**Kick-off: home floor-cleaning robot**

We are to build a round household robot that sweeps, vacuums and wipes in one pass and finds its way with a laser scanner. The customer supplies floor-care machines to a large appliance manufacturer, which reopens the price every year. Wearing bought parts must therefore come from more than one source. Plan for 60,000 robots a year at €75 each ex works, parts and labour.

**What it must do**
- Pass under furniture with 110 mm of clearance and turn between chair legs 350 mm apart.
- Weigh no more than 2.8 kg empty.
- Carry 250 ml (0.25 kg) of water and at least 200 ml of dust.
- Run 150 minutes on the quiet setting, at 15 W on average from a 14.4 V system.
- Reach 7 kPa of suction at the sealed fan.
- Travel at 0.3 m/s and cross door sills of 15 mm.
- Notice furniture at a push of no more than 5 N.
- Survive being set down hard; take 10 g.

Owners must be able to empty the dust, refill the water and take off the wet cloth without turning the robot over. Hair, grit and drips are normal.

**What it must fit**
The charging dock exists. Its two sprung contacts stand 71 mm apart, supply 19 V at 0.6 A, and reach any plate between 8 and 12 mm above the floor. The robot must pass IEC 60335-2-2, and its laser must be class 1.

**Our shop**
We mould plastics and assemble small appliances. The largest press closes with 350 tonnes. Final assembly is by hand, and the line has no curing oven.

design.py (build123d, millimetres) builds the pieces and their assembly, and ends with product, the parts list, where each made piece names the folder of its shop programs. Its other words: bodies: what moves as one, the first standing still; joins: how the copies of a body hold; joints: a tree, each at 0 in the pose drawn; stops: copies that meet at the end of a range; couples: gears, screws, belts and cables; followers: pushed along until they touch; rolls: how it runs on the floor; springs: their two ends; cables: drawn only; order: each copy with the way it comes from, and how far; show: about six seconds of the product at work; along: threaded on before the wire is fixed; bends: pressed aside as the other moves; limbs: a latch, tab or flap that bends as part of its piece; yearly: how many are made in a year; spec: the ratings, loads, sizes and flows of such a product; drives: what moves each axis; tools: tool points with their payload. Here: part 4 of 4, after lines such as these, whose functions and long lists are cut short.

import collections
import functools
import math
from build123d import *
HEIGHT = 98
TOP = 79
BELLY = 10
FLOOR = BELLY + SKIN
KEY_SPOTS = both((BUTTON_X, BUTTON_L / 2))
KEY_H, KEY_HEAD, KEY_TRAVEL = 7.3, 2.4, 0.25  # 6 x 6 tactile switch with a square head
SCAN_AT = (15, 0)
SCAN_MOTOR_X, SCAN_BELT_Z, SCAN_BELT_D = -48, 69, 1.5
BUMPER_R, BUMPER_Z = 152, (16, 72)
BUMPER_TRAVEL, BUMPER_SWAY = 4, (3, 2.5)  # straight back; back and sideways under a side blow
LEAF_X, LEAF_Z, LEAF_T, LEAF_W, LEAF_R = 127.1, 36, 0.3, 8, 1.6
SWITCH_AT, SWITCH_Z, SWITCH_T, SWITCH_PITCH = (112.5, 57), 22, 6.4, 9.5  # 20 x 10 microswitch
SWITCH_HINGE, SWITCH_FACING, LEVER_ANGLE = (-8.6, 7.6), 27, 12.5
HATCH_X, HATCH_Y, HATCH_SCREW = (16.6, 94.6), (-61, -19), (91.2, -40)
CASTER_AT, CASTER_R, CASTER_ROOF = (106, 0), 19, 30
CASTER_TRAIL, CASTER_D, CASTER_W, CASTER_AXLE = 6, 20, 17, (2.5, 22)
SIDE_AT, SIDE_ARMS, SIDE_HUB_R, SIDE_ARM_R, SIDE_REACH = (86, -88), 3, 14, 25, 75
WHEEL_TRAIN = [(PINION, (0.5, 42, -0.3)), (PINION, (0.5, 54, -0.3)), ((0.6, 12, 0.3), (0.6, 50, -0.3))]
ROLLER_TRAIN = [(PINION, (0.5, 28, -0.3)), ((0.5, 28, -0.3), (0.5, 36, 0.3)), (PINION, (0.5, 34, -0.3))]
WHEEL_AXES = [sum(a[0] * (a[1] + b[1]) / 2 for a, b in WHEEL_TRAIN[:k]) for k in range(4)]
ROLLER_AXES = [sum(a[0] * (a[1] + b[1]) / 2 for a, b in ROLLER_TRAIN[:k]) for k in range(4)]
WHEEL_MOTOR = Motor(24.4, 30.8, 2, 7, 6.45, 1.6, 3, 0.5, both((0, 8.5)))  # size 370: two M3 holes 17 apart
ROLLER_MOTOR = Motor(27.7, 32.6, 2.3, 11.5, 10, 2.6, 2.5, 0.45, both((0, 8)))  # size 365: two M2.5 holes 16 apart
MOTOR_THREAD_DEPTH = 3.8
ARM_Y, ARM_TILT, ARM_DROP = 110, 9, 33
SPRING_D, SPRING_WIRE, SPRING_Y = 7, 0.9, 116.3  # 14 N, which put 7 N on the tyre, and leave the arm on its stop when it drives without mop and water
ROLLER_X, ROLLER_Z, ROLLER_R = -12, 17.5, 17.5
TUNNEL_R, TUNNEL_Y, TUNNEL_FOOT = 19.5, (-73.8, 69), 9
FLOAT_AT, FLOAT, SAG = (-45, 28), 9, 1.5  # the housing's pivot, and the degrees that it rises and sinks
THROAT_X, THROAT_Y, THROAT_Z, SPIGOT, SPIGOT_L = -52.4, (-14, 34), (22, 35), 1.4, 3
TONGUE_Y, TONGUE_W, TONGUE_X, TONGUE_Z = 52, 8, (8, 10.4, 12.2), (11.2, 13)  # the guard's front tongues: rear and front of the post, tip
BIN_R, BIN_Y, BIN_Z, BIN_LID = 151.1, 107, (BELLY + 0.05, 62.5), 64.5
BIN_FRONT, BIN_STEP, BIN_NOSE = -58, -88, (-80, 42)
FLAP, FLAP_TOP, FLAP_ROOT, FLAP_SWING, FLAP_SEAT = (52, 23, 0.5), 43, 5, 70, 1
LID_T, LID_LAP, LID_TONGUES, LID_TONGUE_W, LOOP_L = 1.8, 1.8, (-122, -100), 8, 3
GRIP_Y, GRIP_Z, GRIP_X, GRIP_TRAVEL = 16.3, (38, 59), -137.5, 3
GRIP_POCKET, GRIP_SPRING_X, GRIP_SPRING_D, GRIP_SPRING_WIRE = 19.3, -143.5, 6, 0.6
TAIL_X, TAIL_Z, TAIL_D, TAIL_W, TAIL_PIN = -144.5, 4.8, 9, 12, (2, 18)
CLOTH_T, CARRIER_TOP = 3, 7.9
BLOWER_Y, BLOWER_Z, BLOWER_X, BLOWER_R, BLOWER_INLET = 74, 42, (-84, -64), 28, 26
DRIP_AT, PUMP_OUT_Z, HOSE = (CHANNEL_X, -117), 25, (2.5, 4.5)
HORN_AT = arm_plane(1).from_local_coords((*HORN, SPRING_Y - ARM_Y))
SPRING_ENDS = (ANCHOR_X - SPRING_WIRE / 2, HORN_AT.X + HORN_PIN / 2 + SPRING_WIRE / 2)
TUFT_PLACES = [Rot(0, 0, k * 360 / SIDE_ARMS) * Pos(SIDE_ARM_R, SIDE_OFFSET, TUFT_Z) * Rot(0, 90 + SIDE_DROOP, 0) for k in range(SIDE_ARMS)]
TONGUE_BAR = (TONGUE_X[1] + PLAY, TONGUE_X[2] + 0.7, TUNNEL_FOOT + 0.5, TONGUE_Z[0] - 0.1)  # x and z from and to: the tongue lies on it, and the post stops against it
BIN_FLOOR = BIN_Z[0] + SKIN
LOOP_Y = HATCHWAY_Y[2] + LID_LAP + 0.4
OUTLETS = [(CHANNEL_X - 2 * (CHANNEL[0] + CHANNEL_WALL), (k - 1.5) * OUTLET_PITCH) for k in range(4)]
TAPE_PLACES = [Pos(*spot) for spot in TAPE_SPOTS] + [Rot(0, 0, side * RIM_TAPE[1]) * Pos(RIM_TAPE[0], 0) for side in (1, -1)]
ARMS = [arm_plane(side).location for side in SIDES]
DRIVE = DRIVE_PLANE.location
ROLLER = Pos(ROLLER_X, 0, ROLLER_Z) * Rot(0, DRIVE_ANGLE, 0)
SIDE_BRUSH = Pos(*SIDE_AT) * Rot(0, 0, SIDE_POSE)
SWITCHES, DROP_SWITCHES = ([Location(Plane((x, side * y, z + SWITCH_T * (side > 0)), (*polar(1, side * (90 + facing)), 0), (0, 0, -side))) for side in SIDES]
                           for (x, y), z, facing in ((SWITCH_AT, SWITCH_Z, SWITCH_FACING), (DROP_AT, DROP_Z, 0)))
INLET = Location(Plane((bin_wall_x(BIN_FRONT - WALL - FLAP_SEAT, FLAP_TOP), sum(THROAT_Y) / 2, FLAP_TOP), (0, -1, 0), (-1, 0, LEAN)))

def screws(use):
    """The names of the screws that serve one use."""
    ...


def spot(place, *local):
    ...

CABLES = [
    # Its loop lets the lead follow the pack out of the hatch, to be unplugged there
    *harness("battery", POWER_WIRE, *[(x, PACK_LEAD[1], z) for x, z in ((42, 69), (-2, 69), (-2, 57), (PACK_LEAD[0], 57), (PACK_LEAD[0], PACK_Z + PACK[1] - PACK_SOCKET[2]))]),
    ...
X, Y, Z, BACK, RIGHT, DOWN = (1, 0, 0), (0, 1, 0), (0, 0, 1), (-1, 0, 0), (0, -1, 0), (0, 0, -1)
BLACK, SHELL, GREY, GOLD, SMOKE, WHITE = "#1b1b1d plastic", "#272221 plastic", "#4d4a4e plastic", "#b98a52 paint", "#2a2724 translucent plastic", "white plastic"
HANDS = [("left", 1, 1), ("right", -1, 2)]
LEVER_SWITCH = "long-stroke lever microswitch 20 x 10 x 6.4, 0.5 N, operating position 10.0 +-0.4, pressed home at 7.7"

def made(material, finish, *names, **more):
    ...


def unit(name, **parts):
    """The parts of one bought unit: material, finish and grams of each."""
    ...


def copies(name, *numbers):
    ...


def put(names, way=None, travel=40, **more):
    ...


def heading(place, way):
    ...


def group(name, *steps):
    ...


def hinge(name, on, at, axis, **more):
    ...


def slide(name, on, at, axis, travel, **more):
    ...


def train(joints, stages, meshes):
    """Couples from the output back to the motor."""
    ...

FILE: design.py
def wheel_module(hand, side, k):
    out, inward = (0, side, 0), (0, -side, 0)
    return [
        group(f"{hand} wheel", put(f"Wheel hub-{k}"), put(f"Tyre-{k}", out)),
        group(f"{hand} module", put(f"Arm case-{k}"), put([f"Outer ring-{k}", f"Inner ring-{k}"], out), put([f"Wheel motor-{k}", f"Wheel motor shaft-{k}"], inward, 50),
              put(copies("Motor screw", 2 * k - 1, 2 * k), out), put(f"Motor pinion-{k}", out), put(copies("Gear pin", 2 * k - 1, 2 * k), out), put(f"First gear-{k}", out),
              put(f"Wheel gear-{k}", out), put(f"Second gear-{k}", out), put(f"Arm cover-{k}", out), put(screws("arm")[3 * k - 3:3 * k], out),
              put(f"@{hand} wheel", inward, 50), put(screws("wheel")[k - 1], inward)),
        put(f"@{hand} module", Z, 80),
        put(f"Suspension spring-{k}", Z),
        group(f"{hand} hood", put(f"{hand.title()} hood-1"), put([f"Drop switch-{k}", f"Drop lever-{k}"], DOWN), put(screws("drop switch")[k - 1], DOWN)),
        put(f"@{hand} hood", Z, 50),
    ]


def tapped(motor):
    return [{"male": False, "d": motor.thread, "pitch": motor.pitch, "from": [x, y, 0], "to": [x, y, -MOTOR_THREAD_DEPTH]} for x, y in motor.holes]


SCANNER_PARTS = ["Scanner base-1", "Scanner head-1", "Scanner inner ring-1", "Scanner outer ring-1", "Scanner motor-1", "Scanner pulley-1", "Scanner belt-1"]
FIN_COPIES, TUFT_COPIES = copies("Roller fin", 1, 2, 3, 4), copies("Bristle tuft", 1, 2, 3)
TAPES = range(1, len(TAPE_PLACES) + 1)

product = {
    "name": "LiDAR robot vacuum and mop",
    "yearly": 60000,
    "pieces": {
        **made("ABS", BLACK, "Chassis", "Battery hatch", "Bumper strip", "Left hood", "Right hood", "Wheel hub", "Brush housing", "Brush guard",
               "Roller core", "Exhaust duct", "Mop carrier", "Channel cover", "Button"),
        **made("ABS", SHELL, "Upper shell", "Bumper"),
        **made("ABS", GREY, "Top panel", "Centre panel"),
        **made("ABS", GOLD, "Oval plate"),
        **made("PC-ABS", GOLD, "Turret guard"),
        **made("ABS", "#8d8b8e paint", "Bin latch"),
        **made("aluminium 5052-H32", "#e6bf94 anodised aluminium", "Turret disc"),
        **made("PC", "#262628 plastic", "Bumper crown"),
        **made("ABS", SMOKE, "Bin", "Bin top", "Dust lid"),  # smoked transparent ABS
        **made("acetal (POM)", WHITE, "First gear", "Wheel gear", "Roller idler", "Roller gear", "Roller plug"),
        **made("acetal (POM)", BLACK, "Caster fork", "Caster roller", "Rear roller"),
        **made("PA6", "#e8e0c8 plastic", "Motor pinion", "Roller pinion", "Second gear", "Roller step gear"),
        **made("PA6", BLACK, "Drive cover", "Bearing cap", "Side brush"),
        **made("PA6-GF30", BLACK, "Arm case", "Arm cover", "Drive case"),
        **made("TPE", "black rubber", "Tyre", "Bumper band"),
        **made("rubber NR", "black rubber", "Roller fin", "Guard lip", "Inlet flap"),
        **made("silicone", "grey rubber", "Fill plug", "Throat seal", "Drip seal"),
        **made("foam", "black foam", "Blower gasket", "Lid seal", "Battery pad"),
        **made("felt", "#6b5f58 felt", "Felt pad"),
        **made("fabric", "#dcd9d8 fabric", "Mop cloth"),
        **made("brass C260", "nickel", "Charging plate", set=True),
        **made("stainless spring steel 301", "stainless steel", "Bumper spring", flexible=True),
        **made("cold-heading steel C10C", "zinc steel", "Caster stem"),
        **made("spring steel", "zinc steel", "Suspension spring"),
        **made("stainless steel 304", "stainless steel", "Latch spring"),
        **made("FR4", "green", "Main board", "Button board"),
        **unit("brushed DC motor 370, 12 V, 8000 rpm, 2.5 mN m, stall 14 mN m at 1.3 A, with knurled shaft and Hall encoder", Wheel_motor=("steel", "zinc steel", 52, tapped(WHEEL_MOTOR)), Wheel_motor_shaft=("steel", "steel", 3)),
        **unit("brushed DC motor 365, 12 V, 11000 rpm, 6 mN m, stall 32 mN m at 3.2 A, with knurled shaft", Roller_motor=("steel", "zinc steel", 62, tapped(ROLLER_MOTOR)), Roller_motor_shaft=("steel", "steel", 1.2)),
        **unit("side brush gear motor 12 V 1.5 W, 50:1, 150 rpm, 0.03 N m", Side_motor=("steel", "zinc steel", 52), Side_motor_shaft=("acetal (POM)", WHITE, 0.5)),
        **unit("brushless blower motor 14.4 V 24 W, 8 kPa, with impeller, scroll, driver, ball bearings and speed signal", Blower=("PBT-GF30", BLACK, 115), Impeller=("PBT-GF30", "grey plastic", 9)),
        **unit("360 degree laser scanner 5 V 1.8 W with DC motor and belt, inductive supply and optical link", Scanner_base=("ABS", BLACK, 42), Scanner_head=("ABS", "black plastic", 50),
               Scanner_inner_ring=("steel", "steel", 8), Scanner_outer_ring=("steel", "steel", 14), Scanner_motor=("steel", "zinc steel", 22), Scanner_pulley=("acetal (POM)", WHITE, 0.6),
               Scanner_belt=("TPU", "black rubber", 0.4)),
        **unit(f"{LEVER_SWITCH}, with solder lugs", Bump_switch=("pbt", "black plastic", 1.6), Bump_lever=("stainless steel 301", "stainless steel", 0.15)),
        **unit(f"{LEVER_SWITCH}, dust-tight, with solder lugs", Drop_switch=("pbt", "black plastic", 1.6), Drop_lever=("stainless steel 301", "stainless steel", 0.15)),
        **unit("tactile switch 6 x 6 x 7.3, through-hole, square head, 1.6 N", Key_switch=("pa6", "black plastic", 0.25), Key_plunger=("pom", "grey plastic", 0.04)),
        **unit("miniature diaphragm water pump 5 V 0.6 W, 60 ml/min, with anti-siphon valve", Pump=("POM", WHITE, 16)),
        **unit("silicone tube 2.5 x 4.5", Drip_hose=("silicone", "clear", 0.3)),
        **unit("lithium-ion pack 4S1P 18650, 14.4 V 3.2 Ah, with protection board, thermistor and socket", Battery=("steel", "#1f5fc4 plastic", 200)),
        **unit("navigation and Wi-Fi module 5 V 2 W, 60 x 40", Navigation_module=("FR4", "#14213a plastic", 14)),
        **unit("voice loudspeaker 28 mm, 8 ohm, 1 W", Speaker=("zinc steel", "zinc steel", 5.5)),
        **unit("infrared floor sensor 3.3 V", Floor_sensor=("PC", "#30282c clear", 2)),
        **unit("Hall switch module 3.3 V", Hall_sensor=("FR4", "green", 0.4)),
        **unit("pleated air filter 43 x 50 x 16, 160 cm2, with mesh-faced sponge and foam collar", Filter=("paper", "white", 9), Filter_seal=("foam", "black foam", 0.3), Filter_sponge=("foam", "grey foam", 0.3)),
        **unit("self-closing silicone slit valve for a 7 mm hole", Tank_valve=("silicone", "grey rubber", 0.3)),
        **unit("nylon bristle strip", Bristle_strip=("nylon", "black plastic", 2)),
        **unit("nylon bristle tuft", Bristle_tuft=("nylon", "#cfcac8 plastic", 0.2)),
        **unit("stainless pin 2 x 18 with knurled ends", Rear_axle=("stainless steel", "stainless steel", 0.45)),
        **unit("hook-and-loop tape 16 x 44, self-adhesive hook side", Hook_tape=("nylon", "black plastic", 0.3), Loop_tape=("nylon", "white", 0.2)),
        "Outer ring": {"bought": "BEARING 6800"},
        "Inner ring": {"bought": "BEARING 6800"},
        "Gear pin": {"bought": "ISO2338 2x12"},
        "Caster axle": {"bought": "ISO2338 2.5x22", "finish": "stainless steel"},
        "Magnet": {"bought": "MAGNET 6x3"},
        "Long screw": {"bought": "TAPPING 2.9x13"},
        "Screw": {"bought": "TAPPING 2.9x9.5"},
        "Small screw": {"bought": "TAPPING 2.2x9.5"},
        "Short screw": {"bought": "TAPPING 2.2x6.5"},
        "Switch screw": {"bought": "TAPPING 2.2x13"},
        # The motors' screws go in with threadlocker
        "Motor screw": {"bought": "ISO7045 M3x5"},
        "Roller screw": {"bought": "ISO7045 M2.5x5"},
    },
    "bodies": {
        "frame": ["Chassis-1"],
        **{name: members for hand, side, k in HANDS for name, members in {
            f"{hand} arm": [f"Arm case-{k}", f"Arm cover-{k}", f"Wheel motor-{k}", f"Outer ring-{k}", *copies("Gear pin", 2 * k - 1, 2 * k), *copies("Motor screw", 2 * k - 1, 2 * k), *screws("arm")[3 * k - 3:3 * k]],
            f"{hand} rotor": [f"Wheel motor shaft-{k}", f"Motor pinion-{k}"],
            f"{hand} first gear": [f"First gear-{k}"],
            f"{hand} second gear": [f"Second gear-{k}"],
            f"{hand} wheel": [f"Wheel gear-{k}", f"Inner ring-{k}", f"Wheel hub-{k}", f"Tyre-{k}", screws("wheel")[k - 1]],
            f"{hand} bump lever": [f"Bump lever-{k}"],
            f"{hand} drop lever": [f"Drop lever-{k}"],
            f"{hand} button": [f"Button-{k}", f"Key plunger-{k}"],
        }.items()},
        "caster": ["Caster fork-1", "Caster stem-1", "Caster axle-1"],
        "caster roller": ["Caster roller-1"],
        "brush housing": ["Brush housing-1", "Throat seal-1", "Brush guard-1", "Guard lip-1", "Felt pad-1", "Felt pad-2", "Drive case-1", "Drive cover-1", "Roller motor-1", "Outer ring-3", "Bearing cap-1",
                          *copies("Gear pin", 5, 6), *copies("Roller screw", 1, 2), *screws("drive cover"), *screws("drive")],
        "roller rotor": ["Roller motor shaft-1", "Roller pinion-1"],
        "roller idler": ["Roller idler-1"],
        "roller step gear": ["Roller step gear-1"],
        "roller": ["Roller gear-1", "Inner ring-3", "Roller core-1", "Roller plug-1", *FIN_COPIES, *copies("Bristle strip", 1, 2)],
        "side brush": ["Side motor shaft-1", "Side brush-1", *TUFT_COPIES],
        "scanner": ["Scanner head-1", "Scanner outer ring-1"],
        "scanner rotor": ["Scanner pulley-1"],
        "impeller": ["Impeller-1"],
        "bumper": ["Bumper-1", "Bumper crown-1", "Bumper strip-1", "Bumper band-1", *screws("strip")],
        "bin": ["Bin-1", "Bin top-1", "Dust lid-1", "Lid seal-1", "Filter-1", "Filter seal-1", "Filter sponge-1", "Inlet flap-1", "Fill plug-1", "Tank valve-1", "Latch spring-1", "Rear axle-1",
                "Mop carrier-1", "Channel cover-1", "Drip seal-1", "Mop cloth-1", *copies("Magnet", *range(1, 9)), *copies("Hook tape", *TAPES), *copies("Loop tape", *TAPES)],
        "bin latch": ["Bin latch-1"],
        "rear roller": ["Rear roller-1"],
    },
    "joins": [
        *[[name, "Upper shell-1", "glue"] for name in ("Top panel-1", "Centre panel-1", "Oval plate-1")],  # pegs locate them; no screw lies under them
        ["Turret disc-1", "Turret guard-1", "glue"],
        ["Bumper crown-1", "Bumper-1", "glue"],
        ["Bumper band-1", "Bumper-1", "glue"],
        *[[name, "Chassis-1", "glue"] for name in copies("Floor sensor", 1, 2, 3)],
        *[[name, "Chassis-1", "stake"] for name in copies("Charging plate", 1, 2)],  # their tabs are folded over the floor, not upset
        *[[name, "Chassis-1", "glue"] for name in ("Speaker-1", "Hall sensor-1", "Hall sensor-2")],
        ["Battery pad-1", "Battery hatch-1", "glue"],
        *[join for k in (1, 2) for join in (
            [f"Key switch-{k}", "Button board-1", "solder"], [f"Button-{k}", f"Key plunger-{k}", "press"], [f"Tyre-{k}", f"Wheel hub-{k}", "overmould"],
            [f"Felt pad-{k}", "Brush guard-1", "glue"], [f"Bristle strip-{k}", "Roller core-1", "glue"])],
        # The bearings are a light fit in moulded seats; shoulders in case and gear, and the cover behind the gear, keep them in
        *[join for k, (case, gear) in enumerate([("Arm case-1", "Wheel gear-1"), ("Arm case-2", "Wheel gear-2"), ("Drive case-1", "Roller gear-1")], 1) for join in (
            [f"Outer ring-{k}", case, "press"], [f"Inner ring-{k}", gear, "press"])],
        *[[f"Motor pinion-{k}", f"Wheel motor shaft-{k}", "press"] for k in (1, 2)],
        ["Roller pinion-1", "Roller motor shaft-1", "press"],
        ["Caster stem-1", "Caster fork-1", "press"],
        ["Caster axle-1", "Caster fork-1", "snap"],
        ["Side brush-1", "Side motor shaft-1", "snap"],
        *[[name, "Side brush-1", "press"] for name in TUFT_COPIES],  # each is driven in with a wire staple that bites into the hole's wall
        ["Brush guard-1", "Brush housing-1", "snap"],
        ["Guard lip-1", "Brush guard-1", "glue"],
        ["Throat seal-1", "Brush housing-1", "press"],
        ["Roller plug-1", "Roller core-1", "press"],
        *[[name, "Roller core-1", "glue"] for name in FIN_COPIES],
        ["Blower gasket-1", "Blower-1", "glue"],
        ["Exhaust duct-1", "Blower-1", "press"],
        ["Drip hose-1", "Pump-1", "press"],
        ["Drip hose-1", "Chassis-1", "press"],
        ["Bin top-1", "Bin-1", "weld"],
        ["Lid seal-1", "Dust lid-1", "glue"],
        ["Dust lid-1", "Bin top-1", "snap"],
        ["Fill plug-1", "Bin top-1", "press"],
        ["Inlet flap-1", "Bin-1", "glue"],
        ["Channel cover-1", "Mop carrier-1", "weld"],
        ["Drip seal-1", "Channel cover-1", "press"],
        ["Magnet-1", "Bin top-1", "glue"],
        *[[name, "Bin-1", "press"] for name in ("Tank valve-1", "Rear axle-1")],
        *[[name, "Bin-1", "glue"] for name in copies("Magnet", 3, 4, 5)],
        *[[name, "Mop carrier-1", "glue"] for name in copies("Magnet", 2, 6, 7, 8)],
        *[[f"Magnet-{k + 3}", f"Magnet-{k}", "magnet"] for k in (3, 4, 5)],
        *[join for k in TAPES for join in ([f"Hook tape-{k}", "Mop carrier-1", "glue"], [f"Loop tape-{k}", "Mop cloth-1", "sew"])],
    ],
    "joints": [
        *[joint for (hand, side, k), arm, bump, drop, key in zip(HANDS, ARMS, SWITCHES, DROP_SWITCHES, KEY_SPOTS) for joint in (
            hinge(f"{hand} arm", "frame", arm.position, RIGHT, range=[0, ARM_DROP], lifted=True),
            *[hinge(f"{hand} {name}", f"{hand} arm", (arm * Pos(x, 0, 0)).position, Y) for name, x in zip(("rotor", "first gear", "second gear", "wheel"), WHEEL_AXES)],
            *[hinge(f"{hand} {name} lever", "frame", spot(switch, *SWITCH_HINGE, SWITCH_T / 2), (0, 0, side), range=[0, LEVER_ANGLE]) for name, switch in (("bump", bump), ("drop", drop))],
            slide(f"{hand} button", "frame", (*key, TOP), DOWN, KEY_TRAVEL))],
        hinge("caster", "frame", (*CASTER_AT, CASTER_ROOF), Z),
        hinge("caster roller", "caster", (CASTER_AT[0] - CASTER_TRAIL, 0, CASTER_D / 2), Y),
        hinge("brush housing", "frame", (FLOAT_AT[0], 0, FLOAT_AT[1]), RIGHT, range=[-SAG, FLOAT], holds_by="load", lifted=True),  # its weight lays the roller on the floor
        *[hinge(name, "brush housing", (DRIVE * Pos(x, 0, 0)).position, Y) for name, x in zip(("roller rotor", "roller idler", "roller step gear", "roller"), ROLLER_AXES)],
        hinge("side brush", "frame", (*SIDE_AT, BELLY), Z),
        hinge("scanner", "frame", (*SCAN_AT, SCAN_BELT_Z), Z),
        hinge("scanner rotor", "frame", (SCAN_AT[0] + SCAN_MOTOR_X, 0, SCAN_BELT_Z), Z),
        hinge("impeller", "frame", (BLOWER_X[1], BLOWER_Y, BLOWER_Z), X),
        slide("bumper", "frame", (BUMPER_R, 0, LEAF_Z), BACK, BUMPER_TRAVEL),  # it floats in its plane, also 2.5 to either side along the V of its guides
        slide("bin", "frame", (BIN_STEP, 0, BELLY), BACK, 100, comes_out=True, after={"bin latch": GRIP_TRAVEL}),
        slide("bin latch", "bin", (GRIP_SPRING_X, 0, GRIP_Z[0]), DOWN, GRIP_TRAVEL),
        hinge("rear roller", "bin", (TAIL_X, 0, TAIL_Z), Y),
    ],
    "stops": [
        *[stop for hand, side, k in HANDS for stop in (
            {"joint": f"{hand} arm", "at": 0, "between": [f"Arm cover-{k}", f"{hand.title()} hood-1"]},
            {"joint": f"{hand} arm", "at": ARM_DROP, "between": [f"Arm case-{k}", "Chassis-1"]})],
        {"joint": "brush housing", "at": -SAG, "between": ["Brush housing-1", "Chassis-1"]},
        {"joint": "brush housing", "at": FLOAT, "between": ["Brush housing-1", "Upper shell-1"]},
        {"joint": "bumper", "at": 0, "between": ["Bumper strip-1", "Chassis-1"]},
        {"joint": "bumper", "at": BUMPER_TRAVEL, "between": ["Bumper strip-1", "Chassis-1"]},
        {"joint": "bin latch", "at": 0, "between": ["Bin latch-1", "Bin top-1"]},
        {"joint": "bin latch", "at": GRIP_TRAVEL, "between": ["Bin latch-1", "Bin-1"]},
    ],
    "couples": [
        *[couple for hand, side, k in HANDS for couple in train([f"{hand} {name}" for name in ("rotor", "first gear", "second gear", "wheel")], WHEEL_TRAIN,
                                                                [f"{name}-{k}" for name in ("Motor pinion", "First gear", "Second gear", "Wheel gear")])],
        *train(["roller rotor", "roller idler", "roller step gear", "roller"], ROLLER_TRAIN, ["Roller pinion-1", "Roller idler-1", "Roller step gear-1", "Roller gear-1"]),
        {"follows": "scanner rotor", "drive": "scanner", "between": ["Scanner pulley-1", "Scanner head-1"], "belt": "Scanner belt-1"},
    ],
    "followers": [{"joint": f"{hand} {name} lever", "between": [f"{name.title()} lever-{k}", cam], "toward": -1} for hand, side, k in HANDS for name, cam in (("bump", "Bumper-1"), ("drop", f"Arm case-{k}"))],
    "limbs": [{"name": "inlet flap", "of": "Inlet flap-1", "box": [(-FLAP[0], -FLAP[1] - 1, -1), (FLAP[0], -FLAP_ROOT, 2)], "at": spot(INLET, 0, -FLAP_ROOT, FLAP[2] / 2), "axis": Y, "range": [0, FLAP_SWING]}],
    "bends": [["Bumper spring-1", "Bumper-1"], ["Throat seal-1", "Bin-1"], ["Drip seal-1", "Chassis-1"]],
    "springs": [
        *[{"copy": f"Suspension spring-{k}", "from": ["frame", (SPRING_ENDS[0], side * SPRING_Y, HORN_AT.Z)], "to": [f"{hand} arm", (SPRING_ENDS[1], side * SPRING_Y, HORN_AT.Z)]} for hand, side, k in HANDS],
        {"copy": "Latch spring-1", "from": ["bin", (GRIP_SPRING_X, 0, BIN_FLOOR)], "to": ["bin latch", (GRIP_SPRING_X, 0, GRIP_Z[0] + 0.1)]},
    ],
    # Wheels: 65.6:1 and three meshes give 0.12 N m rated at 0.35 m/s, and 0.44 at the bridge's current limit. Roller: 8.5:1, 1200 rpm.
    # Scanner: 6.5:1, 5 turns a second. Impeller: 8 kPa take 104 m/s at its rim, 45000 rpm; the quiet setting is half of that speed.
    "drives": [
        *[{"joint": f"{hand} wheel", "by": [f"Wheel motor-{k}", f"Wheel motor shaft-{k}"], "rated": 0.12, "peak": 0.44, "speed": 620} for hand, side, k in HANDS],
        {"joint": "roller", "by": ["Roller motor-1", "Roller motor shaft-1"], "rated": 0.037, "peak": 0.19, "speed": 7200},
        {"joint": "side brush", "by": ["Side motor-1", "Side motor shaft-1"], "rated": 0.03, "peak": 0.1, "speed": 900},
        {"joint": "scanner", "by": ["Scanner motor-1", "Scanner pulley-1"], "rated": 0.003, "peak": 0.014, "speed": 1800},
        {"joint": "impeller", "by": ["Blower-1", "Impeller-1"], "rated": 0.004, "peak": 0.008, "speed": 270000},
    ],
    "tools": [{"on": "Bin-1", "at": (-95, -55, 36), "payload_kg": 0.25}],
    "rolls": {"along": X, "wheels": [["left wheel", "Tyre-1"], ["right wheel", "Tyre-2"], ["caster roller", "Caster roller-1"]]},
    # Rails: the pack gives 14.4 V through a 6.3 A time-lag fuse and a main switch, which the start key turns on and the controller holds; off, the board draws 40 uA.
    # A step-down converter makes 5 V, 2 A from that rail or from the dock, and a regulator 3.3 V, 0.3 A from the 5 V.
    # The dock's 19 V, 0.6 A come from the two plates by the dock leads and a blocking diode to a BQ24650 charger, which needs no controller and feeds the pack ahead of the switch.
    # 14.4 V: each wheel motor has a DRV8870 bridge (limited to 0.85 A) and its encoder a timer input, in the left and right wheel harness;
    # the roller motor has a third (limited to 3.3 A, with a current input), and the side brush motor (0.6 A at stall) a MOSFET, a diode and a shunt, both on twin wires;
    # the blower (1.7 A) has its own driver, with PWM and speed signal in the blower harness.
    # 5 V: pump and scanner motor (a MOSFET and a diode each, twin wires), scanner and navigation module (a load switch each, serial, harnesses), speaker (amplifier, twin wires).
    # 3.3 V: three floor sensors, bin and mop Hall switches and the key board (a harness each), two bump and two wheel-drop switches (twin wires) reach the controller's inputs.
    # Either key or a dropped wheel stops all drives, through the controller; a reset, by the pinhole or the watchdog, opens the main switch.
    # Each lead ends in a keyed plug that fits no socket of another kind of load; the wires are drawn without the plugs' housings
    "cables": CABLES,
    "order": [
        put("Chassis-1"),
        put(copies("Charging plate", 1, 2), DOWN),
        put(copies("Floor sensor", 1, 2, 3), Z),
        put("Hall sensor-1", X, 3),
        put("Hall sensor-2", Z, 70),
        group("caster roller", put("Caster roller-1"), put("Caster axle-1", Y)),
        group("caster", put("Caster fork-1"), put("@caster roller", DOWN)),
        put("@caster", DOWN),
        put("Caster stem-1", Z),
        put("Bumper spring-1", Z),
        put(screws("leaf"), Z),
        put(["Bump switch-1", "Bump lever-1"], Z),
        put(["Bump switch-2", "Bump lever-2"], Z),
        put(screws("bump switch"), Z),
        put(["Side motor-1", "Side motor shaft-1"], Z, 60),
        put(screws("side motor"), Z, 50),
        put("Navigation module-1", Z, 50),
        put(screws("navigation"), Z, 50),
        put("Pump-1", Z, 70),
        put(screws("pump"), Z, 60),
        put("Drip hose-1", in_place="threaded"),
        put("Speaker-1", Z, 60),
        group("blower", put(["Blower-1", "Impeller-1"]), put("Blower gasket-1", BACK), put("Exhaust duct-1", Y)),
        put("@blower", Z, 70),
        put(screws("blower"), Z, 60),
        group("roller", put("Roller core-1"), put("Roller plug-1", RIGHT), put(FIN_COPIES[:2], heading(ROLLER, Z)),
              put(FIN_COPIES[2:], heading(ROLLER, DOWN)), put("Bristle strip-1", heading(ROLLER, X)),
              put("Bristle strip-2", heading(ROLLER, BACK)), put("Bearing cap-1", RIGHT)),
        group("roller drive", put("Drive case-1"), put(["Outer ring-3", "Inner ring-3"], Y), put(["Roller motor-1", "Roller motor shaft-1"], RIGHT), put(copies("Roller screw", 1, 2), Y),
              put("Roller pinion-1", Y), put(copies("Gear pin", 5, 6), Y), put("Roller gear-1", Y), put("Roller step gear-1", Y), put("Roller idler-1", Y), put("Drive cover-1", Y), put(screws("drive cover"), Y)),
        group("guard", put("Brush guard-1"), put("Guard lip-1", DOWN), put(copies("Felt pad", 1, 2), DOWN)),
        group("brush module", put("Brush housing-1"), put("Throat seal-1", BACK), put("@roller", DOWN, 50), put("@roller drive", Y, 70), put(screws("drive"), Y),
              put("@guard", path=[(-2, 0, -0.5), (0, 0, -40)], turn={"at": (TONGUE_BAR[0], 0, TONGUE_Z[0]), "axis": RIGHT, "angle": 15})),
        put("@brush module", Z, 80),
        *[step for hand in HANDS for step in wheel_module(*hand)],
        put(screws("hood"), Z),
        put("Main board-1", Z),
        put(screws("main board"), Z),
        group("mop", put("Mop carrier-1"), put("Channel cover-1", Z), put("Drip seal-1", Z), put(copies("Magnet", 2, 6, 7, 8), Z),
              *[put([f"Hook tape-{k}", f"Loop tape-{k}"], DOWN) for k in TAPES], put("Mop cloth-1", DOWN)),
        group("dust lid", put("Dust lid-1"), put("Lid seal-1", DOWN)),
        group("bin", put("Bin-1"), put(copies("Magnet", 3, 4, 5), DOWN), put("Tank valve-1", X), put("Rear roller-1", DOWN), put("Rear axle-1", Y), put("Inlet flap-1", path=[(-6, 0, 0), (0, 0, 50)]),
              put("Latch spring-1", Z, 60), put("Bin latch-1", Z), put("Bin top-1", Z), put("Magnet-1", Z), put(["Filter-1", "Filter seal-1", "Filter sponge-1"], Z, 60),
              put("@dust lid", path=[(0, -3.5, 0.25), (0, 0, 30)], turn={"at": (0, LOOP_Y, BIN_LID + LID_T), "axis": BACK, "angle": 4}), put("Fill plug-1", Z), put("@mop", DOWN)),
        put("@bin", BACK, 130),
        group("keys", put("Button board-1"), put(["Key switch-1", "Key plunger-1"], Z), put(["Key switch-2", "Key plunger-2"], Z)),
        group("turret", put("Turret guard-1"), put("Turret disc-1", Z)),
        group("lid", put("Upper shell-1"), put("@turret", DOWN, 90), put(SCANNER_PARTS, DOWN, 90), put(screws("scanner"), DOWN, 60), put("@keys", DOWN, 70), put(screws("button board"), DOWN, 60)),
        put("@lid", Z, 80),
        put(screws("shell"), DOWN, 70),
        group("bumper", put("Bumper-1"), put("Bumper crown-1", Z), put("Bumper band-1", X)),
        put("@bumper", path=[(0, 0, 3), (170, 0, 0)]),
        put("Bumper strip-1", DOWN),
        put(screws("strip"), DOWN),
        put("Button-1", Z),
        put("Button-2", Z),
        put("Top panel-1", Z),
        put("Centre panel-1", Z),
        put("Oval plate-1", Z),
        put("Battery-1", DOWN, 60),
        group("hatch", put("Battery hatch-1"), put("Battery pad-1", Z)),
        put("@hatch", path=[(4, 0, -1.5), (0, 0, -30)], turn={"at": (HATCH_X[0], sum(HATCH_Y) / 2, FLOOR), "axis": Y, "angle": 20}),
        put(screws("hatch"), DOWN),
        group("side brush", put("Side brush-1"), *[put(name, heading(SIDE_BRUSH * place, Z), 15) for name, place in zip(TUFT_COPIES, TUFT_PLACES)]),
        put("@side brush", DOWN),
    ],

    "show": [
        {"move": {"left button": KEY_TRAVEL}, "seconds": 0.3},
        {"move": {"left button": 0, "scanner": 540, "impeller": 1440, "inlet flap": FLAP_SWING}, "seconds": 0.7},
        {"move": {"roll": 320, "scanner": 2160, "side brush": 1080, "roller": 2160, "impeller": 7200}, "seconds": 3, "steady": True},
        {"move": {"bumper": BUMPER_TRAVEL, "scanner": 2340, "side brush": 1200, "roller": 2400, "impeller": 7800}, "seconds": 0.3, "steady": True},
        {"move": {"roll": 160, "bumper": 0, "caster": 180, "brush housing": 5, "scanner": 3240, "side brush": 1800, "roller": 3600, "impeller": 10800}, "seconds": 1.7, "steady": True},
    ],
    "spec": {
        "size": [None, 306, HEIGHT], "grams": 2450, "volts": 14.4, "watts": 15, "run_hours": 2.5,
        "flows": [
            {"of": "water", "bar": 0.1, "in": (-100, -88, BIN_FLOOR + 5), "out": (*DRIP_AT, BELLY + 1), "bore": 1.2},
            {"of": "water", "bar": 0.1, "in": (*DRIP_AT, BELLY + 1), "out": (*OUTLETS[-1], CLOTH_T + 1), "bore": 0.8},
            {"of": "air", "in": (ROLLER_X - TUNNEL_R - 3, 10, sum(THROAT_Z) / 2), "out": (-110, 20, 40), "open": {"inlet flap": FLAP_SWING}, "bore": 12},
            {"of": "air", "in": (-105, BLOWER_Y, BLOWER_Z), "out": (-66, 126, 50), "bore": 4},
        ],
    },
}
